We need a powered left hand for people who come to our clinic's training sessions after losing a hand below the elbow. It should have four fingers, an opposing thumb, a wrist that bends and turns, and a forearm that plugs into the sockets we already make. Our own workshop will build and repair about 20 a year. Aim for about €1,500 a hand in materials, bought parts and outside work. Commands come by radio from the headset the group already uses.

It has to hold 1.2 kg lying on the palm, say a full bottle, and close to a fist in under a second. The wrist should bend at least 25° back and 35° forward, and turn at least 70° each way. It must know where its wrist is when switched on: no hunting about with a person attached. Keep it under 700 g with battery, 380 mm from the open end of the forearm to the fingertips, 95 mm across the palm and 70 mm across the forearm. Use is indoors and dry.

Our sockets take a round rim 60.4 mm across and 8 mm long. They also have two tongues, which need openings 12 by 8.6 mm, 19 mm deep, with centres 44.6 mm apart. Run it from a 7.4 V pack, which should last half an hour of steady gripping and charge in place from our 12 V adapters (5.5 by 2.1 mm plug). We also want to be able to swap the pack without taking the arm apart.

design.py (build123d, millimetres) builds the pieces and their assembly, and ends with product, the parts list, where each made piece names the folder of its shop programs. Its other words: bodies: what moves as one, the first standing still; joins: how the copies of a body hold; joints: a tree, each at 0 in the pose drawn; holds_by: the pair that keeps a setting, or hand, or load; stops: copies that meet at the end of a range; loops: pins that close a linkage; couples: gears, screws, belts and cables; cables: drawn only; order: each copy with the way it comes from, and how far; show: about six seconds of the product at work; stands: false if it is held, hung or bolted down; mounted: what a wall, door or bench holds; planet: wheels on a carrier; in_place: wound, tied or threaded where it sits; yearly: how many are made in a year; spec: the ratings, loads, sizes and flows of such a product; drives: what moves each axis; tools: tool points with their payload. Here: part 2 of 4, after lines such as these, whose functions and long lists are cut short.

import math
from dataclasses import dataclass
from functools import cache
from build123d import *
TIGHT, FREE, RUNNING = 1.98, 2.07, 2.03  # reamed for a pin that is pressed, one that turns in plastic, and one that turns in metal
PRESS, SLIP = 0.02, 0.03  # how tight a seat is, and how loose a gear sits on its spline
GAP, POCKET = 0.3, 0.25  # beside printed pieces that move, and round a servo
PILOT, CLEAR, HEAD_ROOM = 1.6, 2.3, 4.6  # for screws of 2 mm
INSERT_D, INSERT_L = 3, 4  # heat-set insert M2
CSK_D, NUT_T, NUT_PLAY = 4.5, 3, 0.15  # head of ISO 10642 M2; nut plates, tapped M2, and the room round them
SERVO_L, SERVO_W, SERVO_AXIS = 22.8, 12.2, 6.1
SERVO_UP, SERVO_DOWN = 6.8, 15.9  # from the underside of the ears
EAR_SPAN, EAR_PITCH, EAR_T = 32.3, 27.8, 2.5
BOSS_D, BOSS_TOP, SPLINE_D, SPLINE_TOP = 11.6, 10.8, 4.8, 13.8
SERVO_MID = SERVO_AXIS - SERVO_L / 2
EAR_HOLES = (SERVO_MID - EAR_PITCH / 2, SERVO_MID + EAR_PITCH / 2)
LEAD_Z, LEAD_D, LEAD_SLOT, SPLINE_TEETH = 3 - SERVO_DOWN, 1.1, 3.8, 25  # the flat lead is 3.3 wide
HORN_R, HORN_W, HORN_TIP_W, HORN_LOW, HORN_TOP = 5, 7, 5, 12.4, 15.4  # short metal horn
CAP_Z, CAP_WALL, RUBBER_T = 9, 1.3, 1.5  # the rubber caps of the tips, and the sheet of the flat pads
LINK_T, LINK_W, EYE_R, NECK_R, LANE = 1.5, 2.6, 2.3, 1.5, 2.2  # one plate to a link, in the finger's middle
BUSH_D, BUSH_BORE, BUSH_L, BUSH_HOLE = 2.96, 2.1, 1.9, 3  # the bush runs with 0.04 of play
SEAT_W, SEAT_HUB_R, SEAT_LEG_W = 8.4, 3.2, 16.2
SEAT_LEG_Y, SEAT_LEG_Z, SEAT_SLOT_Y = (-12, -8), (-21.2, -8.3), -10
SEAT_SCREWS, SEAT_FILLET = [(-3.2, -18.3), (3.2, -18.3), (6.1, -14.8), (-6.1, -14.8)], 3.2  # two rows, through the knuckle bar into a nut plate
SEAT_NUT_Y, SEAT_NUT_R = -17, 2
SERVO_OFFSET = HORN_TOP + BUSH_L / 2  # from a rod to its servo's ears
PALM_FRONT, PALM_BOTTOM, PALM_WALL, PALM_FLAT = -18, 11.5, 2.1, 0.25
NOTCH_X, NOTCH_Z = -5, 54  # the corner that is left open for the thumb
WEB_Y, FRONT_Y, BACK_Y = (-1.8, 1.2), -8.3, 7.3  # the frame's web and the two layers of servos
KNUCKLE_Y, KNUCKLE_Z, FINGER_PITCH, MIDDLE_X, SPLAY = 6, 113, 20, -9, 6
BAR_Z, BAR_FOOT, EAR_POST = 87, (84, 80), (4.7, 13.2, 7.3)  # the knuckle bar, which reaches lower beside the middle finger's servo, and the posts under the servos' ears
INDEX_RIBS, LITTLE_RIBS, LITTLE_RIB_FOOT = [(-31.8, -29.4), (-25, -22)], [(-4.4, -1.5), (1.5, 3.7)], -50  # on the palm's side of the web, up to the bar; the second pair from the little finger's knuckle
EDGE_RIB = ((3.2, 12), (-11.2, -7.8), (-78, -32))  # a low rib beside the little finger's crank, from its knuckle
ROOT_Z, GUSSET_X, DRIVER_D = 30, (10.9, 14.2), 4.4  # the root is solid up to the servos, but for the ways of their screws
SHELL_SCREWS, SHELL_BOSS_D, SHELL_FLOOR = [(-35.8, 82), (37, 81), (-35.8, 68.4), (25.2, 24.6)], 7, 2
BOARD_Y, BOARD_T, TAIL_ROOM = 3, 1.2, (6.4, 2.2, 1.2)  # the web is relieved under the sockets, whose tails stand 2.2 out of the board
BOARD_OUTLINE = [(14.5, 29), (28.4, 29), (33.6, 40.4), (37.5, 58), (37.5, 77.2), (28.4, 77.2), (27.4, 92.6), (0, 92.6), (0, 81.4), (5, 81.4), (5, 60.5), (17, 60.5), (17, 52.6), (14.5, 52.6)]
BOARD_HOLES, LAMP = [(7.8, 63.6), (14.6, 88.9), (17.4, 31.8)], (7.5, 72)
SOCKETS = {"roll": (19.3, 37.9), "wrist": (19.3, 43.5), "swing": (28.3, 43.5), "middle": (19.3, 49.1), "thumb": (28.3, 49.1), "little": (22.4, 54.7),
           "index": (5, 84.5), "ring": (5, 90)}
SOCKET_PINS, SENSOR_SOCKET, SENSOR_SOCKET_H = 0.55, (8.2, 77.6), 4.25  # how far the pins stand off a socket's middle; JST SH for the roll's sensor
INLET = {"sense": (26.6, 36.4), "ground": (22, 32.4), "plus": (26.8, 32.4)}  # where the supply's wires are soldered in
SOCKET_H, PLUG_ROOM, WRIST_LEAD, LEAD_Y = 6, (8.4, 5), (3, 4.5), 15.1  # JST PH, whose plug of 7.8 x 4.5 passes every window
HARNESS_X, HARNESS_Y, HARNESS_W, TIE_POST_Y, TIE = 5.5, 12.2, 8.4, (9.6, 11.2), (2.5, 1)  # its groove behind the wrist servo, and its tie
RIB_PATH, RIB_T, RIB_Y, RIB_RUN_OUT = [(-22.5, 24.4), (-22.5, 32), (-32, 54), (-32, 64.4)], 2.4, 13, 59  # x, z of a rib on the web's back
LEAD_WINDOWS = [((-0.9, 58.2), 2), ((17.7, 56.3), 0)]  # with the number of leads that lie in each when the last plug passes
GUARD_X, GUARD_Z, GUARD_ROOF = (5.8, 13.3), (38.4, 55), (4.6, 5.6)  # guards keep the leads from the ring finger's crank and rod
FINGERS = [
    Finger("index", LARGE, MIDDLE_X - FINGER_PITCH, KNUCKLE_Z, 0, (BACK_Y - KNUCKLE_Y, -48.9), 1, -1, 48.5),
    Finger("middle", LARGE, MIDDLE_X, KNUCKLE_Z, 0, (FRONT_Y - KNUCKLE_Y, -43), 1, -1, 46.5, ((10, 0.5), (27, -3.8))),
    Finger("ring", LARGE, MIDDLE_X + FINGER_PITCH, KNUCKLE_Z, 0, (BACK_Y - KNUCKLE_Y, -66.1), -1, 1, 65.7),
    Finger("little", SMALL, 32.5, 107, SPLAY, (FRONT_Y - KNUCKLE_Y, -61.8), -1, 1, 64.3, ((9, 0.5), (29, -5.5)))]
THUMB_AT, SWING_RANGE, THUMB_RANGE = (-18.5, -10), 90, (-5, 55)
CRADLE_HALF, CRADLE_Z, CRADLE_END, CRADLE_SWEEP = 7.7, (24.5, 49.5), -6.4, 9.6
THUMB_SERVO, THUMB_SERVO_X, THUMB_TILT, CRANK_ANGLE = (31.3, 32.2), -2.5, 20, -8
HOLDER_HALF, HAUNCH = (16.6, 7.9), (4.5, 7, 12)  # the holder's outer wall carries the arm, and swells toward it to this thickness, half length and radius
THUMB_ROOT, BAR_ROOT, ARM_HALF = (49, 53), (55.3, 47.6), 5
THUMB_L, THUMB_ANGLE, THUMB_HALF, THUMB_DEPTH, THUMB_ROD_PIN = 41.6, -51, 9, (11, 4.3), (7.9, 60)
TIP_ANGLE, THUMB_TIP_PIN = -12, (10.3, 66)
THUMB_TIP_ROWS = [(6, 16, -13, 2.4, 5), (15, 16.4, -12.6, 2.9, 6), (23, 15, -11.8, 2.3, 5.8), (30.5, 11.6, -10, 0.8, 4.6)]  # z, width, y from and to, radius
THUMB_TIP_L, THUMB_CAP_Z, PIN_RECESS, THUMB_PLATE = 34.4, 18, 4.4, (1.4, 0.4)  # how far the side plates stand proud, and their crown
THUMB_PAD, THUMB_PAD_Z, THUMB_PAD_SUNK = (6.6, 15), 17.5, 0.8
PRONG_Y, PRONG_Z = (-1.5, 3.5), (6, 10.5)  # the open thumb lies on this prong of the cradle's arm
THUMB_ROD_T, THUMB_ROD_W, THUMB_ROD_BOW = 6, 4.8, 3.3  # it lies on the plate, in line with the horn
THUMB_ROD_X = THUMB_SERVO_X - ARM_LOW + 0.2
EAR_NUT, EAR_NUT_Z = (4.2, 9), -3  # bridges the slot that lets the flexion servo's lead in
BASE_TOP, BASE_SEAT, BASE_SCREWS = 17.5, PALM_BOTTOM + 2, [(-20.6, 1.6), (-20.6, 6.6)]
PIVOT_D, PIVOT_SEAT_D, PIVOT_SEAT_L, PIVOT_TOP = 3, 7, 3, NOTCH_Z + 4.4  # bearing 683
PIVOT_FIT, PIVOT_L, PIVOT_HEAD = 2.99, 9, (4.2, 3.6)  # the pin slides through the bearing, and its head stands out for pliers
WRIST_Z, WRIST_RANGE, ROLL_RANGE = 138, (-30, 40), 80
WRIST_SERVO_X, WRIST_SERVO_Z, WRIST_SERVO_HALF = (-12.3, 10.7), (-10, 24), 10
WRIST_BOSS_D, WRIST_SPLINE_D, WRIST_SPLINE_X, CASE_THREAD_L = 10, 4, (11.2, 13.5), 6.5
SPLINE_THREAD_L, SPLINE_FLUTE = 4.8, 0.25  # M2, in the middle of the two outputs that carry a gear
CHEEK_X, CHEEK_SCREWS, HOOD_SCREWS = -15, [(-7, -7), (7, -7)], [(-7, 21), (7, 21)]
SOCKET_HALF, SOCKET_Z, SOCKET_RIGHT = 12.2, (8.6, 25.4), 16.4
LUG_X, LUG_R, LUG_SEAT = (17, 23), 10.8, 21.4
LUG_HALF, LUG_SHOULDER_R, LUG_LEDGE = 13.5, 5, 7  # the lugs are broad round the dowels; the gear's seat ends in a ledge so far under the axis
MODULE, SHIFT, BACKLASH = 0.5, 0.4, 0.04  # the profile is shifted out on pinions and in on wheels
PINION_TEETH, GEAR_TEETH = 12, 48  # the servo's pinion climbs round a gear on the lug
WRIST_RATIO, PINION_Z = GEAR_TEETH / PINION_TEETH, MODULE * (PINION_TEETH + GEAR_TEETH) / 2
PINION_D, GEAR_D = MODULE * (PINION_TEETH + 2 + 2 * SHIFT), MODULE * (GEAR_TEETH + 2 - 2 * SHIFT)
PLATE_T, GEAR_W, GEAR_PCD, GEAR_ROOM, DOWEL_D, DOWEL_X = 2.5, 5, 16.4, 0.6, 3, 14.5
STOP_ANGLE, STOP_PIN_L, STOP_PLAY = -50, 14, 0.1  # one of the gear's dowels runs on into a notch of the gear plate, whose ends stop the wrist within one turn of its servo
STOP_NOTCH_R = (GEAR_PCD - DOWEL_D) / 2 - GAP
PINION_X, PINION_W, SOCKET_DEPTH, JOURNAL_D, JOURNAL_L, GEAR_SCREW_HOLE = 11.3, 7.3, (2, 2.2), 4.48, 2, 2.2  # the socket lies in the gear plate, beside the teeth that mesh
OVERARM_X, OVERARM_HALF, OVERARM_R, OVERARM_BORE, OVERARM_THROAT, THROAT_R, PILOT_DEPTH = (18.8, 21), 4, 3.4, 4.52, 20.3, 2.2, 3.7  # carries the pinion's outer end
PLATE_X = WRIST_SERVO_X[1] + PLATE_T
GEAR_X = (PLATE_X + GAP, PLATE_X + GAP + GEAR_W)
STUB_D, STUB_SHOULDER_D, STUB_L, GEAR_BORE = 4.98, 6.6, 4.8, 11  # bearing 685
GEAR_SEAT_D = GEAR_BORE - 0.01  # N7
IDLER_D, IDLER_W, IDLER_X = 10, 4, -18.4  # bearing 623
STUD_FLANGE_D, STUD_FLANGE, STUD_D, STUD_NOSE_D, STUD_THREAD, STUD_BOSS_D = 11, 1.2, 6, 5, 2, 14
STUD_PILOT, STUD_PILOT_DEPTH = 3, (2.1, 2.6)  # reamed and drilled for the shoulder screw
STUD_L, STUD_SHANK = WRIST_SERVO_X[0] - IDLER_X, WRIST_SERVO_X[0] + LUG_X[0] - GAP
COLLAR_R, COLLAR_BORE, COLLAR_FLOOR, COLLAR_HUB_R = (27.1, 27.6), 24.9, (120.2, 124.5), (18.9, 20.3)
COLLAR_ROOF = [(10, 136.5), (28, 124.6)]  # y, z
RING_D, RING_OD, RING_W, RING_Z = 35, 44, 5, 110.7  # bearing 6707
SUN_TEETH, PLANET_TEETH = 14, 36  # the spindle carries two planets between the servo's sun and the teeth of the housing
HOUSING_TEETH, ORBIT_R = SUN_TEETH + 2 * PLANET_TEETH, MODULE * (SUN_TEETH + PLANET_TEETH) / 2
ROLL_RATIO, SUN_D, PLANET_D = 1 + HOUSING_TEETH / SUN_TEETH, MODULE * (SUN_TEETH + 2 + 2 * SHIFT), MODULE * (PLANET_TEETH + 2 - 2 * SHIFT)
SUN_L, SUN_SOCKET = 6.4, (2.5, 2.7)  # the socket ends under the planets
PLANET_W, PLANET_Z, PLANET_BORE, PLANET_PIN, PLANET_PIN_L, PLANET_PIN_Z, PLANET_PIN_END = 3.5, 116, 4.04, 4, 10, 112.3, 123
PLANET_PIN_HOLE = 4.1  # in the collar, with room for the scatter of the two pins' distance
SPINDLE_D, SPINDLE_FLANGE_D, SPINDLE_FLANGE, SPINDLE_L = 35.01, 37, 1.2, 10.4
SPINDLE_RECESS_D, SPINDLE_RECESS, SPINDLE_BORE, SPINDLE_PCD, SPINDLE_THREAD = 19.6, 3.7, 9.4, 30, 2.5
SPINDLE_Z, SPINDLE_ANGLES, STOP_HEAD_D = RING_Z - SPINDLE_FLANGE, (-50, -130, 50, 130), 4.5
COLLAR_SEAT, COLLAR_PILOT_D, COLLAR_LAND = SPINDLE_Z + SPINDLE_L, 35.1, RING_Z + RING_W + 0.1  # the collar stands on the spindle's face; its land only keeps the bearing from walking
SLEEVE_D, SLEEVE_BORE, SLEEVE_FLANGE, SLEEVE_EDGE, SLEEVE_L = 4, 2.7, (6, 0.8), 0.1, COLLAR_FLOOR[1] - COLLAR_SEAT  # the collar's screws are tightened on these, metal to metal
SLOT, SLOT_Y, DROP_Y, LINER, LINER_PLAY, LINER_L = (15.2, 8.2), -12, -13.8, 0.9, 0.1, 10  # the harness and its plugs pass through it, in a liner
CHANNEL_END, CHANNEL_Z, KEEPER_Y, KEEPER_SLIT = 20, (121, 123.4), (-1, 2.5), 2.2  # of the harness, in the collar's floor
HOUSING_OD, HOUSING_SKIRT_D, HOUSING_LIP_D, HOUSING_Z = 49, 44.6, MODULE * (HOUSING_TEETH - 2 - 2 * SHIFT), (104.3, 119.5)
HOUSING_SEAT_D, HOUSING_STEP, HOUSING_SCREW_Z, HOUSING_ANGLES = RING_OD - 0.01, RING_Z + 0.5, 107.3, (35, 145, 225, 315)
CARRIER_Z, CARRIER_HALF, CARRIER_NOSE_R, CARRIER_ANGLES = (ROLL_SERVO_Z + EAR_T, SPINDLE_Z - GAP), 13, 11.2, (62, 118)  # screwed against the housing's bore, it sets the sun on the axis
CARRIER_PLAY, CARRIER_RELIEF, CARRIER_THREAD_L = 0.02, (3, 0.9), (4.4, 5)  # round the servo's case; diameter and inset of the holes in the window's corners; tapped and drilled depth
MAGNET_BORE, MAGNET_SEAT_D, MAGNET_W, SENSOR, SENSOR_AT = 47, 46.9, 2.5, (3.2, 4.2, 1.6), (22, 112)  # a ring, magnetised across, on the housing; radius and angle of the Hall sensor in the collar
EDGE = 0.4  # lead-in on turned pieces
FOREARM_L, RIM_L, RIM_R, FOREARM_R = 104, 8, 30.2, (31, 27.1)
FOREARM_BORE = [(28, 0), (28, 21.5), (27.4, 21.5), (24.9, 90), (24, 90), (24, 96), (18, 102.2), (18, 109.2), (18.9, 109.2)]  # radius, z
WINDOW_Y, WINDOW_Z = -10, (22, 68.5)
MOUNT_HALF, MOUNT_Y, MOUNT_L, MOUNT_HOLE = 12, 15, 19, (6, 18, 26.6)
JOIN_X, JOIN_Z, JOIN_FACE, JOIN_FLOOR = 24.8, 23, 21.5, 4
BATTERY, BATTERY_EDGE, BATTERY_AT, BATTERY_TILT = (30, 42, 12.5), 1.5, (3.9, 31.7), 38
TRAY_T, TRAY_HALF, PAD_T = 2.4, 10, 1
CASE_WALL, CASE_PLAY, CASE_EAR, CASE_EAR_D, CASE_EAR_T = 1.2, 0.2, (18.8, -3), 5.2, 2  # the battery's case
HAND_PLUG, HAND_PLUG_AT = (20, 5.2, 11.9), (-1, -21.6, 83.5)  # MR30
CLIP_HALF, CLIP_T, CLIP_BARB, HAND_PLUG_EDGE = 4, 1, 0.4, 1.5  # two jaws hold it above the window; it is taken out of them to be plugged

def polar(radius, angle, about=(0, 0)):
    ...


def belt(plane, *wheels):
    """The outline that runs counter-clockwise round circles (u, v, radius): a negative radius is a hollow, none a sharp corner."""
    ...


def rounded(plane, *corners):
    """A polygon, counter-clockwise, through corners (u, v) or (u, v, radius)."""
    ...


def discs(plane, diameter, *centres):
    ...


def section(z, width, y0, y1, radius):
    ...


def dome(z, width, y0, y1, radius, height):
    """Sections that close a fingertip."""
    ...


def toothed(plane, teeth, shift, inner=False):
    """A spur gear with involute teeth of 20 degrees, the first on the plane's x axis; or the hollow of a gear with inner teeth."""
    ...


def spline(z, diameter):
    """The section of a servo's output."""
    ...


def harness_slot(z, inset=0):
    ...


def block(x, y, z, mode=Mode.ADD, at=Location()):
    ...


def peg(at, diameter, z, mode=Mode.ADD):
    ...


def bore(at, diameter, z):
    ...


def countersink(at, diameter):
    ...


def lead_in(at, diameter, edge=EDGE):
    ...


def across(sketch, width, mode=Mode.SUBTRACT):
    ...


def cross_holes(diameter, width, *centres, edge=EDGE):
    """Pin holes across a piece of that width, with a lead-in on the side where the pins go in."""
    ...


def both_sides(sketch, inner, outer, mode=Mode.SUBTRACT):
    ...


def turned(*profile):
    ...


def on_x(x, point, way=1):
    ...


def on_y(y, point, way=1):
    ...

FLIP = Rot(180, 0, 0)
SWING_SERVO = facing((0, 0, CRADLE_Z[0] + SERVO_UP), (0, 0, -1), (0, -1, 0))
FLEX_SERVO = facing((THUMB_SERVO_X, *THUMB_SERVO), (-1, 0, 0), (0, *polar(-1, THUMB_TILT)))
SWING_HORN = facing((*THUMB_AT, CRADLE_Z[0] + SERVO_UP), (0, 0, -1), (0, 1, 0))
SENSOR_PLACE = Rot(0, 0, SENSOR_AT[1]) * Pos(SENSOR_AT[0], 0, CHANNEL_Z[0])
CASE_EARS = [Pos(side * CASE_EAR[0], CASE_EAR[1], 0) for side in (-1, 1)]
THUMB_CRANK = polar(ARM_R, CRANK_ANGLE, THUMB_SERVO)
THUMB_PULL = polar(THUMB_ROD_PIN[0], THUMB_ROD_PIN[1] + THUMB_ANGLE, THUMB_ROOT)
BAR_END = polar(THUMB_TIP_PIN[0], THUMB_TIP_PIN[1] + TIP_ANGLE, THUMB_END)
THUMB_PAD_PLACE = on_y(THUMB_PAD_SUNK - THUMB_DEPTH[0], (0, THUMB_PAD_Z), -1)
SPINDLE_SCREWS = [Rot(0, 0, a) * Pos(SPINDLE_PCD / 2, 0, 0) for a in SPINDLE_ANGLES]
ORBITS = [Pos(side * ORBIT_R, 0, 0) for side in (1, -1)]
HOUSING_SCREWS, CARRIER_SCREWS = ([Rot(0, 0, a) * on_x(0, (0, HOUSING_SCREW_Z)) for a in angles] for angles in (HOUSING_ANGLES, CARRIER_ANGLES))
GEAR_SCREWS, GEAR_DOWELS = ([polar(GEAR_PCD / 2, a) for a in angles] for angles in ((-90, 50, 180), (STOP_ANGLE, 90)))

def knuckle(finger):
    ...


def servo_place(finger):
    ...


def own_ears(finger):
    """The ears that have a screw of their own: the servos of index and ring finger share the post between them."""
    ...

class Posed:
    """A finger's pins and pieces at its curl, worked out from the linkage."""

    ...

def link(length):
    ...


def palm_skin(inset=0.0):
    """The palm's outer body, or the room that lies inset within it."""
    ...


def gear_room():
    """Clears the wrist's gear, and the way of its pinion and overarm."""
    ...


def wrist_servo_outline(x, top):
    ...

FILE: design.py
def make_palm_frame():
    thumb, left, side, front = Pos(*THUMB_AT, 0), WRIST_SERVO_X[0], WRIST_SERVO_HALF + POCKET, (PALM_FRONT, WEB_Y[0])
    index, middle, ring, little = FINGERS
    with BuildPart() as frame:
        block((-50, 50), WEB_Y, (BASE_TOP, 110))  # web
        block((-50, 50), front, (BAR_Z, 110))  # knuckle bar
        block((-50, middle.x + SERVO_OFFSET - SERVO_UP - GAP), front, (BAR_FOOT[0], BAR_Z))
        block((middle.x + SERVO_OFFSET + SERVO_DOWN + GAP, 50), front, (BAR_FOOT[1], BAR_Z))
        for x in INDEX_RIBS:
            block(x, front, (NOTCH_Z, BAR_Z))
        for x in LITTLE_RIBS:
            block(x, [y - KNUCKLE_Y for y in front], (LITTLE_RIB_FOOT, SEAT_LEG_Z[0]), at=knuckle(little))
        block(*EDGE_RIB, at=knuckle(little))
        block((-50, -12.5), front, (NOTCH_Z, NOTCH_Z + 2))  # roof over the thumb
        peg(thumb, PIVOT_SEAT_D + 4, (NOTCH_Z, PIVOT_TOP))
        block((-30, CHEEK_X), (WEB_Y[0], 9.8), (BASE_TOP, SOCKET_Z[1]))  # pad for the thumb base
        with BuildPart():  # rib
            extrude(rounded(Plane.XZ, *RIB_PATH, *[(x - RIB_T, z) for x, z in reversed(RIB_PATH)]), RIB_Y, dir=(0, 1, 0))
            across(rounded(Plane.YZ, (RIB_Y, RIB_RUN_OUT), (RIB_Y, RIB_PATH[-1][1]), (BOARD_Y, RIB_PATH[-1][1])), 100)
        block((RIB_PATH[0][0], CHEEK_X), (0, 9.8), (SOCKET_Z[1], ROOT_Z))
        add(palm_skin(PALM_WALL + GAP), mode=Mode.INTERSECT)
        block((left, SOCKET_RIGHT), (-SOCKET_HALF, SOCKET_HALF), SOCKET_Z)  # socket of the wrist servo
        block((CHEEK_X, left), (-SOCKET_HALF, SOCKET_HALF), (SOCKET_Z[0], PALM_BOTTOM - 0.2))
        block((CHEEK_X, left), (0, SOCKET_HALF), SOCKET_Z)
        block((CHEEK_X, ring.x - SERVO_OFFSET), (0, SOCKET_HALF), (SOCKET_Z[1], ROOT_Z))  # root
        block((left, SOCKET_RIGHT), (-SOCKET_HALF, WEB_Y[1]), (SOCKET_Z[1], ROOT_Z))
        block((GUSSET_X[0], SOCKET_RIGHT), (0, SOCKET_HALF), (SOCKET_Z[1], BOARD_OUTLINE[0][1] - GAP))
        extrude(rounded(Plane.YZ.offset(GUSSET_X[0]), (0, SOCKET_Z[1]), (TIE_POST_Y[1], SOCKET_Z[1]), (TIE_POST_Y[1], ROOT_Z - 1), (TIE_POST_Y[0], ROOT_Z + 1),
                        (TIE_POST_Y[0], GUARD_Z[0] - 1.2), (GUARD_ROOF[1], GUARD_Z[0] + 2.4), (GUARD_ROOF[1], GUARD_Z[1]), (0, GUARD_Z[1])),
                GUSSET_X[1] - GUSSET_X[0], dir=(1, 0, 0))  # gusset, which runs on as a rib
        extrude(wrist_servo_outline(CHEEK_X, (SOCKET_Z[0] + 1,)), left - CHEEK_X, dir=(1, 0, 0))
        peg(on_x(left, (0, 0), -1), STUD_BOSS_D, (0, STUD_SHANK))
        block((HARNESS_X - HARNESS_W / 2, HARNESS_X + HARNESS_W / 2), TIE_POST_Y, (SOCKET_Z[1], SOCKET_Z[1] + TIE[0] + 2))  # the harness is tied to it
        for finger in FINGERS:
            at, room = servo_place(finger), SERVO_W / 2 + POCKET
            depth = (-room, 10) if at.position.Y * (at * Pos(0, 1, 0)).position.Y > at.position.Y ** 2 else (-10, room)  # from the web outward
            for end in (-1, 1):
                x = SERVO_MID + end * (SERVO_L / 2 + POCKET)
                block((x, x + end * EAR_POST[0]), (-EAR_POST[1] / 2, EAR_POST[1] / 2), (-EAR_POST[2], 0), at=at)
            if finger.knees:  # room for case and ears
                block((SERVO_AXIS - SERVO_L - POCKET, SERVO_AXIS + POCKET), depth, (-SERVO_DOWN - POCKET, BOSS_TOP), Mode.SUBTRACT, at)
                block((SERVO_MID - EAR_SPAN / 2 - POCKET, SERVO_MID + EAR_SPAN / 2 + POCKET), depth, (0, EAR_T + POCKET), Mode.SUBTRACT, at)
        for point in BOARD_HOLES:
            peg(on_y(0, point), 5, (0, BOARD_Y))
        block(GUARD_X, (0, 14), (GUARD_Z[0] - 1.2, GUARD_Z[0]))
        block(GUARD_X, (0, GUARD_ROOF[1]), (GUARD_Z[1], GUARD_Z[1] + 1.2))
        block((GUARD_X[0] + 1.2, GUARD_X[1]), GUARD_ROOF, (GUARD_Z[1], GUARD_Z[1] + 4.2))
        extrude(rounded(Plane.YZ.offset(left - POCKET), (-side, STUD_BOSS_D / 2), (side, STUD_BOSS_D / 2), (side, WRIST_SERVO_Z[1] + POCKET, 3), (-side, WRIST_SERVO_Z[1] + POCKET, 3)),
                PLATE_X - left + POCKET, dir=(1, 0, 0), mode=Mode.SUBTRACT)
        gear_room()
        block((HARNESS_X - HARNESS_W / 2 - GAP, HARNESS_X + HARNESS_W / 2 + GAP), (TIE_POST_Y[1], SOCKET_HALF), SOCKET_Z, Mode.SUBTRACT)
        block((-40, left), (-20, WEB_Y[0] + 1.2), (PALM_BOTTOM, CRADLE_Z[0]), Mode.SUBTRACT)
        bore(thumb, 2 * CRADLE_SWEEP + 0.8, (CRADLE_Z[0] - 0.4, NOTCH_Z))
        bore(thumb, 2 * CRADLE_SWEEP + 3.2, (CRADLE_Z[1] - 7.5, NOTCH_Z))  # for the swing servo's lead
        block((-4.5, 4.5), (0, WEB_Y[1] - THUMB_AT[1]), (CRADLE_Z[1] - 7.5, NOTCH_Z), Mode.SUBTRACT, thumb)
        bore(thumb, PIVOT_SEAT_D - PRESS, (NOTCH_Z, NOTCH_Z + PIVOT_SEAT_L))
        bore(thumb, PIVOT_SEAT_D - 1.2, (NOTCH_Z, NOTCH_Z + 6))
        lead_in(thumb * Pos(0, 0, NOTCH_Z) * FLIP, PIVOT_SEAT_D)
        for finger in FINGERS:
            at = knuckle(finger)
            block((-SEAT_LEG_W / 2 - 0.2, SEAT_LEG_W / 2 + 0.2), (SEAT_LEG_Y[0], 0), (SEAT_LEG_Z[0] - 0.2, 0), Mode.SUBTRACT, at)
            if finger is little:  # its pocket opens into the room of the shell's boss
                block((LITTLE_RIBS[1][1], SEAT_LEG_W), (SEAT_LEG_Y[0], WEB_Y[0] - KNUCKLE_Y), (SEAT_LEG_Z[0] - 3, SEAT_LEG_Z[0]), Mode.SUBTRACT, at)
            heel, mouth = [(x, z, SEAT_NUT_R + NUT_PLAY) for x, z in SEAT_SCREWS], [(x, 0, SEAT_NUT_R + NUT_PLAY) for x, _ in SEAT_SCREWS[2:]]
            extrude(at * belt(Plane.XZ.offset(-SEAT_NUT_Y), *heel[:3], *mouth, heel[3]), NUT_T + 2 * NUT_PLAY, dir=(0, -1, 0), mode=Mode.SUBTRACT)  # the nut plate drops into it
            for point in SEAT_SCREWS:
                bore(at * on_y(0, point), CLEAR, (PALM_FRONT - KNUCKLE_Y, SEAT_LEG_Y[0]))
            for x in own_ears(finger):
                bore(servo_place(finger) * Pos(x, 0, 0), PILOT, (-EAR_POST[2], 0))
            if finger.knees:  # the horn and the rod cross the web
                across(at * rounded(Plane.YZ, (-12.6, finger.servo[1]), (-4.7, finger.servo[1]), (-4.7, -32), (0, -22), (0, -10), (-10.4, -10), (-10.4, -24), (-12.6, -28)), 2.8)
                block((-8.3, 8.3), (-10, 10), (HORN_LOW - 0.6, HORN_TOP + BUSH_L + 2.1), Mode.SUBTRACT, servo_place(finger))
        bore(servo_place(index) * Pos(EAR_HOLES[1], 0, 0), CLEAR, (-EAR_POST[2], 0))  # the shared post
        for finger, x in ((index, EAR_HOLES[1]), (middle, EAR_HOLES[0]), (middle, EAR_HOLES[1]), (little, EAR_HOLES[0]), (ring, EAR_HOLES[0])):  # ways of the ear screws and their driver
            bore(servo_place(finger) * Pos(x, 0, 0), DRIVER_D, (EAR_T, 50))
        bore(knuckle(middle) * on_x(0, Posed(middle).crank_pin, -1), DRIVER_D, (0, 50))  # and of the crank's screw
        for x, z in SHELL_SCREWS:
            bore(on_y(0, (x, z)), CLEAR, WEB_Y)
            bore(on_y(0, (x, z)), SHELL_BOSS_D + 2 * GAP, front)
            block((x, math.copysign(50, x)), front, (z - SHELL_BOSS_D / 2 - GAP, z + SHELL_BOSS_D / 2 + GAP), Mode.SUBTRACT)
        for point in BOARD_HOLES:
            bore(on_y(0, point), PILOT, (WEB_Y[0], BOARD_Y))
        with BuildSketch(Plane.XZ.offset(-WEB_Y[1])):
            with Locations(*[(x, z + SOCKET_PINS) for x, z in SOCKETS.values()]):
                SlotOverall(*TAIL_ROOM[:2])
        extrude(amount=TAIL_ROOM[2], mode=Mode.SUBTRACT)
        for at, leads in [*[(on_y(WEB_Y[0], point), leads) for point, leads in LEAD_WINDOWS], (Pos(*WRIST_LEAD, WRIST_SERVO_Z[1]), 0)]:
            half = (PLUG_ROOM[1] + leads * LEAD_D) / 2
            block((-PLUG_ROOM[0] / 2, PLUG_ROOM[0] / 2), (-half, half), (0, WEB_Y[1] - WEB_Y[0]), Mode.SUBTRACT, at)
        for point in BASE_SCREWS:
            bore(Pos(*point, BASE_TOP), PILOT, (0, 7))
        bore(on_x(left, (0, 0), -1), STUD_D - PRESS, (0, STUD_SHANK))
        bore(on_x(left, (0, 0), -1), STUD_FLANGE_D + 2 * POCKET, (0, STUD_FLANGE))
        for point in CHEEK_SCREWS:
            bore(on_x(0, point), CLEAR, (CHEEK_X, left))
        for point in HOOD_SCREWS:
            bore(on_x(0, point), CLEAR, (PLATE_X, SOCKET_RIGHT))
    return frame.part


def make_controller_board():
    with BuildPart() as board:
        extrude(rounded(Plane.XY, *[(-x, z, 1) for x, z in reversed(BOARD_OUTLINE)]), BOARD_T, dir=(0, 0, 1))
        for x, z in BOARD_HOLES:
            bore(Pos(-x, z, 0), 2.2, (0, BOARD_T))
        for x, z in (INLET["ground"], INLET["plus"]):
            bore(Pos(-x, z, 0), 1.6, (0, BOARD_T))
    return board.part


# Thumb
def horn_outline(plane, play=0):
    return belt(plane, (0, 0, HORN_W / 2 + play), (HORN_R, 0, HORN_TIP_W / 2 + play))


def base_outline(z, left):
    front = -SOCKET_HALF - 0.2
    return rounded(Plane.XY.offset(z), (left, -11, 1), (left + 4, -16, 1), (-15, -16, 1), (NOTCH_X - 0.4, front - 0.8), (NOTCH_X - 0.4, front), (WRIST_SERVO_X[0] - GAP, front), (WRIST_SERVO_X[0] - GAP, -GAP),
                   (CHEEK_X - 0.2, -GAP), (CHEEK_X - 0.2, 9.9), (left, 9.9, 2))


def make_thumb_base():
    with BuildPart() as base:
        loft([base_outline(PALM_BOTTOM, -24.2), base_outline(BASE_TOP, -26.5)])
        extrude(SWING_HORN * horn_outline(Plane.XY.offset(HORN_TOP), 0.1), 5, dir=(0, 0, 1), mode=Mode.SUBTRACT)
        bore(SWING_HORN, 4.4, (0, 25))  # reaches the horn's screw
        for point in [(THUMB_AT[0], THUMB_AT[1] + HORN_R), *BASE_SCREWS]:
            bore(Pos(*point, PALM_BOTTOM), CLEAR, (0, 8))
            bore(Pos(*point, 0), 4.3, (PALM_BOTTOM, BASE_SEAT))
    return base.part


def cradle_arm():
    opened = Pos(0, *THUMB_ROOT) * Rot(THUMB_ANGLE + THUMB_RANGE[0], 0, 0)
    with BuildPart() as arm:
        across(belt(Plane.YZ, (36, 35), (57.7, 45.1, 2.2), (*BAR_ROOT, 4.3), (*THUMB_ROOT, 4.2), (40.6, 47.5, -4), (34, 41.2)), 2 * ARM_HALF, Mode.ADD)
        chamfer(arm.edges().filter_by(Plane.YZ), 0.7)
        across(opened * rounded(Plane.YZ, (PRONG_Y[0], 0), (PRONG_Y[1] + 2, 0), (PRONG_Y[1], PRONG_Z[1], 3), (PRONG_Y[0], PRONG_Z[1])), 2 * ARM_HALF - 1.6, Mode.ADD)
    return arm.part


def make_thumb_cradle():
    low, high = CRADLE_Z
    side, back = SERVO_W / 2 + POCKET, THUMB_SERVO_X - CRADLE_HALF
    (length, width), (thickness, crown, blend) = HOLDER_HALF, HAUNCH
    with BuildPart() as cradle:
        across(rounded(Plane.YZ, (CRADLE_END, low), (27.3, low), (18.2, high), (CRADLE_END, high)), 2 * CRADLE_HALF, Mode.ADD)
        chamfer(cradle.edges().filter_by(Axis.Y).group_by(Axis.Z)[0], 0.7)
        block((-CRADLE_HALF, 0.7 - CRADLE_HALF), (CRADLE_END, CRADLE_END + 2.8), (high - 2.6, high), Mode.SUBTRACT)  # step in the corner
        extrude(belt(Plane.XY, (0, 0, CRADLE_SWEEP), (30, 40), (-30, 40)), 60, dir=(0, 0, 1), mode=Mode.INTERSECT)
        block((SERVO_MID - length, SERVO_MID + length), (-width, width), (back, 0), at=FLEX_SERVO)  # holder of the flexion servo
        haunch = rounded(Plane.XY, (-length, -side), (-length, -width), (-crown, -side - thickness, blend), (crown, -side - thickness, blend), (length, -width), (length, -side))
        extrude(FLEX_SERVO * Pos(SERVO_MID, 0, back) * haunch, CRADLE_HALF + ARM_HALF, dir=(-1, 0, 0))
        add(cradle_arm())
        peg(Location(), 8, (high, NOTCH_Z - 1))
        peg(Location(), 4.2, (high, NOTCH_Z - 0.4))
        block((SERVO_AXIS - SERVO_L - POCKET, SERVO_AXIS + 4), (-side, side), (-SERVO_DOWN - POCKET, 10), Mode.SUBTRACT, SWING_SERVO)
        block((SERVO_MID - EAR_SPAN / 2 - 0.3, 0), (-side, side), (0, 10), Mode.SUBTRACT, SWING_SERVO)
        bore(SWING_SERVO * Pos(EAR_HOLES[0], 0, 0), PILOT, (-6.5, 0))
        block((SERVO_AXIS - SERVO_L - POCKET, SERVO_AXIS + POCKET), (-side, side), (-20, 10), Mode.SUBTRACT, FLEX_SERVO)
        block((SERVO_MID - 17, SERVO_MID + 17), (-side, side), (0, 10), Mode.SUBTRACT, FLEX_SERVO)
        block((0, 15), (-LEAD_SLOT / 2, LEAD_SLOT / 2), (-20, 0), Mode.SUBTRACT, FLEX_SERVO)  # lets its lead in
        block((0, 15), (-EAR_NUT[1] / 2 - NUT_PLAY, EAR_NUT[1] / 2 + NUT_PLAY), (EAR_NUT_Z - NUT_T - 2 * NUT_PLAY, EAR_NUT_Z), Mode.SUBTRACT, FLEX_SERVO)
        bore(FLEX_SERVO * Pos(EAR_HOLES[0], 0, 0), PILOT, (-6.5, 0))
        across(rounded(Plane.YZ, (51.4, 35), (65, 35), (65, 63), (47.1, 63), (51.4, 53)), LANE)  # lane of the bar
        bore(Location(), PIVOT_FIT - PRESS, (high - 3, NOTCH_Z))
        cross_holes(FREE, 2 * ARM_HALF, THUMB_ROOT)
        cross_holes(TIGHT, 2 * ARM_HALF, BAR_ROOT)
        bore(on_x(-ARM_HALF, BAR_ROOT), PIN_RECESS, (0, 0.6))
    return cradle.part


def make_ear_nut():
    with BuildPart() as nut:
        extrude(section(0, EAR_NUT[0], -EAR_NUT[1] / 2, EAR_NUT[1] / 2, 0.5), NUT_T, dir=(0, 0, 1))
        bore(Location(), 2, (0, NUT_T))
    return nut.part


def make_thumb_pivot():
    shank, head = PIVOT_FIT / 2, PIVOT_HEAD[0] / 2
    with BuildPart() as pin:
        turned((0, -PIVOT_L), (shank - EDGE, -PIVOT_L), (shank, EDGE - PIVOT_L), (shank, 0), (head, 0), (head, PIVOT_HEAD[1]), (0, PIVOT_HEAD[1]))
    return pin.part


def make_thumb_segment():
    (volar, dorsal), (proud, crown), rod_pin, inner = THUMB_DEPTH, THUMB_PLATE, polar(*THUMB_ROD_PIN), ARM_HALF + GAP
    with BuildPart() as segment:
        extrude(rounded(Plane.XY.offset(-6), (-THUMB_HALF, -volar, 5.5), (THUMB_HALF, -volar, 5.5), (THUMB_HALF, dorsal + 0.5, 4.5), (-THUMB_HALF, dorsal + 0.5, 4.5)), THUMB_L + 12, dir=(0, 0, 1))
        across(belt(Plane.YZ, (0, 0, dorsal - 0.2), (dorsal, 10), (dorsal, THUMB_L - 8), (0, THUMB_L, 3.3), (-volar - 0.6, 25), (-volar - 0.6, 9), (*rod_pin, 3.2)), 30, Mode.INTERSECT)
        across(rounded(Plane.YZ, (-15, -10), (10, -10), (10, 50), (-15, 50), (-15, 27), (2.4 - volar, 27), (2.4 - volar, 8), (-15, 8)), 2 * inner)  # two plates under a roof, one piece on pins
        both_sides(rounded(Plane.YZ, (-15, -10), (10, -10), (10, 50), (-15, 50)), THUMB_HALF - proud, THUMB_HALF)
        both_sides(belt(Plane.YZ, (0, 0, dorsal - 0.2), (0, THUMB_L, 3.3)), inner, THUMB_HALF, Mode.ADD)  # the plates stand proud, and are crowned from pin to pin
        for side in (-1, 1):
            flank = [(THUMB_HALF - crown, -dorsal), (THUMB_HALF + 1, -dorsal), (THUMB_HALF + 1, dorsal), (THUMB_HALF - crown, dorsal), (THUMB_HALF, 0)]
            extrude(rounded(Plane.XY.offset(-6), *[(side * x, y) for x, y in flank][::side]), THUMB_L + 12, dir=(0, 0, 1), mode=Mode.SUBTRACT)
        block((-inner, inner), (1.5 - volar, PRONG_Y[0]), (PRONG_Z[0], PRONG_Z[1] + 1.5))  # meets the prong
        block((-THUMB_PAD[0] / 2 - 0.1, THUMB_PAD[0] / 2 + 0.1), (-THUMB_PAD[1] / 2 - 0.1, THUMB_PAD[1] / 2 + 0.1), (0, 2), Mode.SUBTRACT, THUMB_PAD_PLACE)
        peg(on_x(0, rod_pin), 5, (THUMB_ROD_X + THUMB_ROD_T + 0.2, -inner - 1))
        cross_holes(TIGHT, 2 * THUMB_HALF - 2, (0, 0), (0, THUMB_L))
        bore(on_x(0, rod_pin), TIGHT, (THUMB_ROD_X, THUMB_HALF))
        both_sides(discs(Plane.YZ, PIN_RECESS, (0, 0), (0, THUMB_L)), THUMB_HALF - 1, THUMB_HALF + 1)
    return segment.part


def make_thumb_pad():
    with BuildPart() as pad:
        block((-THUMB_PAD[0] / 2, THUMB_PAD[0] / 2), (-THUMB_PAD[1] / 2, THUMB_PAD[1] / 2), (0, RUBBER_T))
    return pad.part


def thumb_end(inset, z=(THUMB_CAP_Z, THUMB_TIP_L + 1)):
    """A length of the thumb's tip, or of the core that lies inset within its cap."""
    rows = [(height, width - 2 * inset, y0 + inset, y1 - inset, radius - inset) for height, width, y0, y1, radius in THUMB_TIP_ROWS]
    with BuildPart() as form:
        loft([section(*row) for row in rows])
        loft(dome(*rows[-1], THUMB_TIP_L - inset - rows[-1][0]))
        block((-20, 20), (-20, 20), z, Mode.INTERSECT)
    return form.part


def make_thumb_cap():
    with BuildPart() as cap:
        add(thumb_end(0))
        add(thumb_end(CAP_WALL), mode=Mode.SUBTRACT)
    return cap.part


def make_thumb_tip():
    bar_pin = polar(*THUMB_TIP_PIN)
    with BuildPart() as tip:
        add(thumb_end(0, (0, THUMB_CAP_Z)))
        add(thumb_end(CAP_WALL))
        across(rounded(Plane.YZ, (-15, 0), (5, 0), (5, 7.5), (-5, 8, 8), (-15, 16)), 30)
        across(belt(Plane.YZ, (0, 0, 2.9), (1.5, 14), (-11.6, 18), (*bar_pin, 3.3)), 2 * ARM_HALF, Mode.ADD)  # tongue
        block((-LANE / 2, LANE / 2), (-15, -4), (-5, 7.5), Mode.SUBTRACT)
        cross_holes(FREE, 2 * ARM_HALF, (0, 0))
        cross_holes(TIGHT, 2 * ARM_HALF - 1.2, bar_pin)
        both_sides(discs(Plane.YZ, PIN_RECESS, bar_pin), ARM_HALF - 0.6, ARM_HALF)
    return tip.part


def make_thumb_bar():
    return link(math.dist(BAR_ROOT, BAR_END))


def make_thumb_rod():
    length = math.dist(THUMB_CRANK, THUMB_PULL)
    with BuildPart() as rod:
        with BuildSketch():
            with BuildLine():
                path = ThreePointArc((0, 0), (length / 2, THUMB_ROD_BOW), (length, 0))
            SlotArc(path, THUMB_ROD_W)
        extrude(amount=THUMB_ROD_T, dir=(0, 0, 1))
        chamfer(rod.edges().filter_by(Plane.XY), 0.5)
        bore(Location(), TIGHT, (0, THUMB_ROD_T))
        bore(Pos(length, 0, 0), FREE, (0, THUMB_ROD_T))
    return rod.part


# Wrist
def lug_outline():
    """A round crown, and shoulders that slope like the palm's underside at the ends of the wrist's range."""
    y, foot = LUG_HALF - LUG_SHOULDER_R, COLLAR_FLOOR[1]
    slopes = [math.radians(abs(end)) for end in WRIST_RANGE]
    back, front = (WRIST_Z + (LUG_R - LUG_SHOULDER_R - y * math.sin(slope)) / math.cos(slope) for slope in slopes)
    return belt(Plane.YZ, (-LUG_HALF, foot), (LUG_HALF, foot), (y, back, LUG_SHOULDER_R), (0, WRIST_Z, LUG_R), (-y, front, LUG_SHOULDER_R))

def make_collar():
    (low, high), ((near, top), (far, eaves)) = COLLAR_FLOOR, COLLAR_ROOF
    hub, pilot, axis, channel = COLLAR_LAND, COLLAR_PILOT_D / 2, on_x(0, (0, WRIST_Z)), HARNESS_W / 2 + GAP
    with BuildPart() as collar:
        turned((0, COLLAR_SEAT), (pilot, COLLAR_SEAT), (pilot, hub + EDGE), (pilot + EDGE, hub), (COLLAR_HUB_R[0], hub), (COLLAR_HUB_R[0], hub + EDGE), (COLLAR_HUB_R[1], hub + EDGE), (COLLAR_HUB_R[1], low),
               (COLLAR_BORE, low), (COLLAR_BORE, HOUSING_Z[0]), (COLLAR_R[0], HOUSING_Z[0]), (COLLAR_R[1], WRIST_Z), (24, WRIST_Z), (24, high), (0, high))
        for at in ORBITS:
            room = PLANET_D / 2 + GEAR_ROOM
            bore(at, 2 * room, (hub, low))
            block((0, math.copysign(room - 1, at.position.X)), (-room, room), (hub, low), Mode.SUBTRACT, at)
            bore(at, PLANET_PIN_HOLE, (low, PLANET_PIN_END))  # the planets' pins drive the collar
            lead_in(at * Pos(0, 0, low) * FLIP, PLANET_PIN_HOLE)
        both_sides(rounded(Plane.YZ, (-8, high), (8, high), (8, top), (-8, top)), LUG_X[1] - 1, 25, Mode.ADD)  # ties the lugs to the wall
        across(rounded(Plane.YZ, (-30, eaves), (-far, eaves), (-near, top, 20), (near, top, 20), (far, eaves), (30, eaves), (30, 150), (-30, 150)), 60)
        both_sides(lug_outline(), *LUG_X, Mode.ADD)
        bore(axis, GEAR_D + 2 * GEAR_ROOM, GEAR_X)  # the gear's seat
        block(GEAR_X, (-LUG_HALF, LUG_HALF), (WRIST_Z - LUG_LEDGE, WRIST_Z + LUG_R), Mode.SUBTRACT)
        bore(axis, GEAR_BORE - 2, (GEAR_X[1], GEAR_X[1] + 0.6))
        bore(axis, IDLER_D - PRESS, (-30, IDLER_X))
        bore(axis, IDLER_D - 1.8, (-30, -LUG_X[0]))
        block((IDLER_X - POCKET, -LUG_X[0]), (-STUD_NOSE_D / 2 - GAP, STUD_NOSE_D / 2 + GAP), (WRIST_Z, 160), Mode.SUBTRACT)  # the stud's way in
        lead_in(on_x(-LUG_X[1], (0, WRIST_Z), -1), IDLER_D)
        for y, z in GEAR_SCREWS:
            bore(on_x(0, (y, WRIST_Z + z)), CLEAR, (GEAR_X[1], 30))
            bore(on_x(0, (y, WRIST_Z + z)), HEAD_ROOM, (LUG_SEAT, 30))
        for y, z in GEAR_DOWELS:
            bore(on_x(0, (y, WRIST_Z + z)), DOWEL_D - PRESS, (GEAR_X[1], 30))
            lead_in(on_x(LUG_X[1], (y, WRIST_Z + z)), DOWEL_D, GAP)
        for at in SPINDLE_SCREWS:
            bore(at, SLEEVE_D - PRESS, (COLLAR_SEAT, high))
            lead_in(at * Pos(0, 0, high), SLEEVE_D, GAP)
        extrude(harness_slot(COLLAR_SEAT, LINER_PLAY + LINER), high - COLLAR_SEAT, dir=(0, 0, 1), mode=Mode.SUBTRACT)
        block(*[(-size / 2 - NUT_PLAY, size / 2 + NUT_PLAY) for size in SENSOR[:2]], (0, high - CHANNEL_Z[0]), Mode.SUBTRACT, SENSOR_PLACE)
        block((-channel, channel), (SLOT_Y, CHANNEL_END), (CHANNEL_Z[0], high), Mode.SUBTRACT)
        for side in (-1, 1):  # the wires are laid in between these lips, which keep them under the servo's sweep
            block((side * KEEPER_SLIT / 2, side * channel), KEEPER_Y, (CHANNEL_Z[1], high))
    return collar.part


def make_collar_sleeve():
    inner, outer, (flange, thickness) = SLEEVE_BORE / 2, SLEEVE_D / 2, (SLEEVE_FLANGE[0] / 2, SLEEVE_FLANGE[1])
    with BuildPart() as sleeve:
        turned((inner, 0), (flange, 0), (flange, thickness), (outer, thickness), (outer, thickness + SLEEVE_L - SLEEVE_EDGE), (outer - SLEEVE_EDGE, thickness + SLEEVE_L), (inner, thickness + SLEEVE_L))
    return sleeve.part


def make_harness_liner():
    with BuildPart() as liner:
        extrude(harness_slot(0, LINER_PLAY), LINER_L, dir=(0, 0, 1))
        extrude(harness_slot(0, LINER_PLAY + LINER), LINER_L, dir=(0, 0, 1), mode=Mode.SUBTRACT)
    return liner.part


def make_idler_stud():  # its shank is knurled
    flange, shank, nose = STUD_FLANGE_D / 2, STUD_D / 2, STUD_NOSE_D / 2
    with BuildPart() as stud:
        turned((0, 0), (flange, 0), (flange, STUD_FLANGE), (shank, STUD_FLANGE), (shank, STUD_SHANK - shank + nose), (nose, STUD_SHANK), (nose, STUD_L - GAP), (nose - GAP, STUD_L), (0, STUD_L))
        bore(Location(), STUD_THREAD, (0, STUD_L))
        bore(Location(), STUD_PILOT, (STUD_L - STUD_PILOT_DEPTH[0], STUD_L))
        bore(Location(), STUD_PILOT - 0.1, (STUD_L - STUD_PILOT_DEPTH[1], STUD_L))
    return stud.part


def overarm_outline(z):
    return belt(Plane.XY.offset(z), (PINION_Z, 0, OVERARM_R), (OVERARM_THROAT - 3, -OVERARM_HALF), (WRIST_SERVO_Z[1], -OVERARM_HALF), (WRIST_SERVO_Z[1], OVERARM_HALF), (OVERARM_THROAT - 3, OVERARM_HALF))


def gear_plate_outline():
    (low, high), half = WRIST_SERVO_Z, WRIST_SERVO_HALF
    return rounded(Plane.XY, (low, -half, 3), (high, -half, 3), (high, half, 3), (low, half, 3))


def stop_notch():
    """Open toward the back of the hand; the stop pin lies in its round ends at the ends of the wrist's range."""
    radius, play, mouth = DOWEL_D / 2 + STOP_PLAY, math.degrees(2 * STOP_PLAY / GEAR_PCD), -WRIST_SERVO_HALF - DOWEL_D
    raised, bent = (Vector(GEAR_PCD / 2, 0).rotate(Axis.Z, STOP_ANGLE - end) for end in (WRIST_RANGE[0] + play, WRIST_RANGE[1] - play))
    return belt(Plane.XY, (bent.X - radius, mouth), (raised.X + radius, mouth), (raised.X, raised.Y, radius), (0, 0, -STOP_NOTCH_R), (bent.X, bent.Y, radius))


def make_gear_plate():  # holds the pinion and the gear at their distance
    half, (under, top) = WRIST_SERVO_HALF, (x - WRIST_SERVO_X[1] for x in OVERARM_X)
    with BuildPart() as plate:
        extrude(gear_plate_outline(), PLATE_T, dir=(0, 0, 1))
        extrude(stop_notch(), PLATE_T, dir=(0, 0, 1), mode=Mode.SUBTRACT)
        peg(Location(), STUB_SHOULDER_D, (PLATE_T, PLATE_T + GAP))
        peg(Location(), STUB_D, (PLATE_T, PLATE_T + GAP + STUB_L))
        chamfer(plate.edges().sort_by(Axis.Z)[-1], GAP)
        extrude(overarm_outline(PLATE_T), top - PLATE_T, dir=(0, 0, 1))
        across(rounded(Plane.XZ, (10, PLATE_T), (OVERARM_THROAT, PLATE_T, THROAT_R), (OVERARM_THROAT, under, THROAT_R), (10, under)), 2 * half)
        bore(Pos(PINION_Z, 0, 0), WRIST_BOSS_D, (0, PILOT_DEPTH))
        bore(Pos(PINION_Z, 0, 0), OVERARM_BORE, (under, top))
        for y, z in CHEEK_SCREWS + HOOD_SCREWS:
            bore(Pos(z, y, 0), CLEAR, (0, PLATE_T))
        for y, z in CHEEK_SCREWS:
            countersink(Pos(z, y, PLATE_T), CSK_D)
    return plate.part


def gear_socket(diameter, depths, length):
    """A blind socket that slips over a servo's output and seats on its end, and the hole of the screw that holds it there."""
    extrude(spline(0, diameter + SLIP), depths[0], dir=(0, 0, 1), mode=Mode.SUBTRACT)
    bore(Location(), diameter - 2 * SPLINE_FLUTE, (0, depths[1]))
    bore(Location(), GEAR_SCREW_HOLE, (0, length))


def make_wrist_pinion():
    journal, end = JOURNAL_D / 2, PINION_W + JOURNAL_L
    with BuildPart() as pinion:
        extrude(toothed(Plane.XY, PINION_TEETH, SHIFT), PINION_W, dir=(0, 0, 1))
        turned((0, PINION_W), (journal, PINION_W), (journal, end - GAP), (journal - GAP, end), (0, end))
        gear_socket(WRIST_SPLINE_D, SOCKET_DEPTH, end)
    return pinion.part


def make_wrist_gear():
    with BuildPart() as gear:
        extrude(toothed(Plane.XY, GEAR_TEETH, -SHIFT), GEAR_W, dir=(0, 0, 1))
        bore(Location(), GEAR_SEAT_D, (0, GEAR_W))
        lead_in(Pos(0, 0, GEAR_W), GEAR_SEAT_D, GAP)
        for y, z in GEAR_SCREWS:
            bore(Pos(z, -y, 0), 2, (0, GEAR_W))
        for y, z in GEAR_DOWELS:
            bore(Pos(z, -y, 0), DOWEL_D + PRESS, (0, GEAR_W))
    return gear.part


def make_sun_gear():
    with BuildPart() as gear:
        extrude(toothed(Plane.XY, SUN_TEETH, SHIFT), SUN_L, dir=(0, 0, 1))
        gear_socket(SPLINE_D, SUN_SOCKET, SUN_L)
        countersink(Pos(0, 0, SUN_L), CSK_D)
    return gear.part


def make_planet_gear():
    with BuildPart() as gear:
        extrude(toothed(Plane.XY, PLANET_TEETH, -SHIFT), PLANET_W, dir=(0, 0, 1))
        bore(Location(), PLANET_BORE, (0, PLANET_W))
    return gear.part


def make_roll_spindle():
    seat, floor, pin_end = SPINDLE_D / 2, PLANET_Z - SPINDLE_Z, PLANET_PIN_Z - SPINDLE_Z
    with BuildPart() as spindle:
        turned((0, SPINDLE_RECESS), (SPINDLE_RECESS_D / 2, SPINDLE_RECESS), (SPINDLE_RECESS_D / 2, 0), (SPINDLE_FLANGE_D / 2, 0), (SPINDLE_FLANGE_D / 2, SPINDLE_FLANGE),
               (seat, SPINDLE_FLANGE), (seat, SPINDLE_L - EDGE), (seat - EDGE, SPINDLE_L), (0, SPINDLE_L))
        bore(Location(), SPINDLE_BORE, (0, SPINDLE_L))
        extrude(harness_slot(0), SPINDLE_L, dir=(0, 0, 1), mode=Mode.SUBTRACT)
        for at in ORBITS:
            bore(at, PLANET_D + 2 * GAP, (floor, SPINDLE_L))
            bore(at, PLANET_PIN - 0.01, (pin_end, floor))
            bore(at, PLANET_PIN - 0.15, (pin_end - 0.5, floor))
        for at in SPINDLE_SCREWS:
            bore(at, SPINDLE_THREAD, (0, SPINDLE_L))
    return spindle.part


def make_roll_housing():
    (low, high), outer, skirt, seat, lip = HOUSING_Z, HOUSING_OD / 2, HOUSING_SKIRT_D / 2, HOUSING_SEAT_D / 2, HOUSING_LIP_D / 2 - 0.5
    step, shoulder, rebate = HOUSING_STEP - low, RING_Z + RING_W - low, MAGNET_SEAT_D / 2
    with BuildPart() as housing:
        turned((skirt + EDGE, 0), (outer, 0), (outer, high - low - MAGNET_W), (rebate, high - low - MAGNET_W), (rebate, high - low), (lip, high - low), (lip, shoulder), (seat, shoulder),
               (seat, step + skirt - seat), (skirt, step), (skirt, EDGE))
        extrude(toothed(Plane.XY.offset(shoulder), HOUSING_TEETH, -SHIFT, inner=True), high - low - shoulder, dir=(0, 0, 1), mode=Mode.SUBTRACT)
        for at in HOUSING_SCREWS + CARRIER_SCREWS:
            bore(Pos(0, 0, -low) * at, CLEAR, (20, 30))
            countersink(Pos(0, 0, -low) * at * Pos(0, 0, outer), CSK_D)
    return housing.part


def carrier_outline():
    """An arc that lies in the housing's bore, a hollow on each side where a stop screw's head ends, and a nose that clears the harness."""
    x, y = polar(SPINDLE_PCD / 2, SPINDLE_ANGLES[0] + ROLL_RANGE - 90)
    with BuildSketch() as outline:
        add(belt(Plane.XY, (0, 0, CARRIER_NOSE_R), (x, y, -STOP_HEAD_D / 2), (30, y), (0, 60), (-30, y), (-x, y, -STOP_HEAD_D / 2)))
        Circle(HOUSING_SKIRT_D / 2, mode=Mode.INTERSECT)
        Rectangle(2 * CARRIER_HALF, 60, mode=Mode.INTERSECT)
    return outline.sketch


def make_servo_carrier():
    (low, high), (relief, inset) = CARRIER_Z, CARRIER_RELIEF
    with BuildPart() as carrier:
        extrude(carrier_outline(), high - low, dir=(0, 0, 1))
        with BuildSketch() as window:
            with Locations((0, -SERVO_MID)):
                Rectangle(SERVO_W + 2 * CARRIER_PLAY, SERVO_L + 2 * CARRIER_PLAY)
                with GridLocations(SERVO_W - 2 * inset, SERVO_L - 2 * inset, 2, 2):
                    Circle(relief / 2)
        extrude(window.sketch, high - low, mode=Mode.SUBTRACT)
        for x in EAR_HOLES:
            bore(Pos(0, -x, 0), 2, (0, high - low))
        for at in CARRIER_SCREWS:
            bore(Pos(0, 0, -low) * at, 2, (HOUSING_SKIRT_D / 2 - CARRIER_THREAD_L[0], HOUSING_OD / 2))
            bore(Pos(0, 0, -low) * at, PILOT, (HOUSING_SKIRT_D / 2 - CARRIER_THREAD_L[1], HOUSING_OD / 2))
    return carrier.part


# Forearm
@cache
def forearm_core():
    """The forearm filled to the middle of its wall, which trims the features within."""
    with BuildPart() as core:
        turned((0, 0), (RIM_R - 1, 0), (RIM_R - 1, 25), (FOREARM_R[1] - 1.5, FOREARM_L - 1), (20, FOREARM_L - 1), (20, RING_Z), (0, RING_Z))
    return core.part


def forearm_tube(side):
    """Adds the half tube on the front (-1) or back (+1), with its socket mount, to what is drawn within it."""
    spigot = HOUSING_SKIRT_D / 2 - 0.1
    block((-MOUNT_HALF, MOUNT_HALF), (side * MOUNT_Y, side * 32), (0, MOUNT_L))
    for x in (-1, 1):
        block((x * JOIN_FACE, x * 32), (0, 20 if side > 0 else -8), (JOIN_Z - 4, JOIN_Z + 4))
    add(forearm_core(), mode=Mode.INTERSECT)
    with BuildPart() as tube:
        turned(FOREARM_BORE[0], (RIM_R, 0), (RIM_R, RIM_L), (FOREARM_R[0], RIM_L), (FOREARM_R[1], FOREARM_L), (spigot, FOREARM_L), (spigot, RING_Z - 0.1), (20.6, RING_Z - 0.1),
               (20.6, RING_Z - 0.5), (FOREARM_BORE[-1][0], RING_Z - 0.5), *FOREARM_BORE[:0:-1])
        block((-40, 40), (0, side * 40), (0, 120), Mode.INTERSECT)
    add(tube.part)
    block((-MOUNT_HOLE[0], MOUNT_HOLE[0]), (side * MOUNT_HOLE[1], side * MOUNT_HOLE[2]), (0, MOUNT_L), Mode.SUBTRACT)
    for at in HOUSING_SCREWS[:2] if side > 0 else HOUSING_SCREWS[2:]:
        bore(at, INSERT_D, (17.4, 25))


def make_forearm_front():
    with BuildPart() as half:
        (x, y, z), (_, depth, height) = HAND_PLUG_AT, HAND_PLUG
        block((x - CLIP_HALF, x + CLIP_HALF), (-30, y), (z - height / 4, z + height / 4))  # pad and jaws of the hand's plug
        crook, barb = y + depth - HAND_PLUG_EDGE / 3, height / 2 - CLIP_BARB
        for side in (-1, 1):
            jaw = [(-30, height / 2), (crook - 1, height / 2), (crook + 0.1, barb), (crook + 1.1, height / 2 + 0.2), (crook + 1.1, height / 2 + CLIP_T), (-30, height / 2 + CLIP_T)]
            across(Pos(x, 0, z) * rounded(Plane.YZ, *[(u, side * v) for u, v in jaw][::side]), 2 * CLIP_HALF, Mode.ADD)
        across(rounded(Plane.YZ, *[(u, z + v * height / 2, HAND_PLUG_EDGE) for u, v in ((y, -1), (y + depth, -1), (y + depth, 1), (y, 1))]), 16)
        for x in (-1, 1):  # round corners of the window's ledge
            extrude(rounded(Plane.XZ.offset(-WINDOW_Y), *[(x * 19, 26.5), (x * 30, 26.5), (x * 30, 38), (x * 24.8, 38), (x * 24.8, 29.5, 5), (x * 19, 28)][::x]), 2, dir=(0, 1, 0))
        forearm_tube(-1)
        block((-40, 40), (-40, WINDOW_Y), WINDOW_Z, Mode.SUBTRACT)
        for x in (-JOIN_X, JOIN_X):
            bore(on_y(0, (x, JOIN_Z)), INSERT_D, (-INSERT_L - 1.5, 0))
    return half.part


def case_outline(z, grow):
    """Round the battery."""
    return section(z, BATTERY[0] + 2 * grow, -BATTERY[1] / 2 - grow, BATTERY[1] / 2 + grow, BATTERY_EDGE + grow)


def make_battery_case():
    height = PAD_T + BATTERY[2]
    with BuildPart() as case:
        extrude(case_outline(0, CASE_PLAY + CASE_WALL), height + CASE_WALL, dir=(0, 0, 1))
        chamfer(case.edges().group_by(Axis.Z)[-1], CASE_WALL)
        extrude(belt(Plane.XY, *[(at.position.X, at.position.Y, CASE_EAR_D / 2) for at in CASE_EARS]), CASE_EAR_T, dir=(0, 0, 1))
        extrude(case_outline(0, CASE_PLAY), height - 0.6, dir=(0, 0, 1), mode=Mode.SUBTRACT)
        extrude(case_outline(0, CASE_PLAY - 0.4), height, dir=(0, 0, 1), mode=Mode.SUBTRACT)
        block((-20, 0), (1, 9), (0, 8), Mode.SUBTRACT)  # for the leads
        for at in CASE_EARS:
            bore(at, CLEAR, (0, CASE_EAR_T))
    return case.part
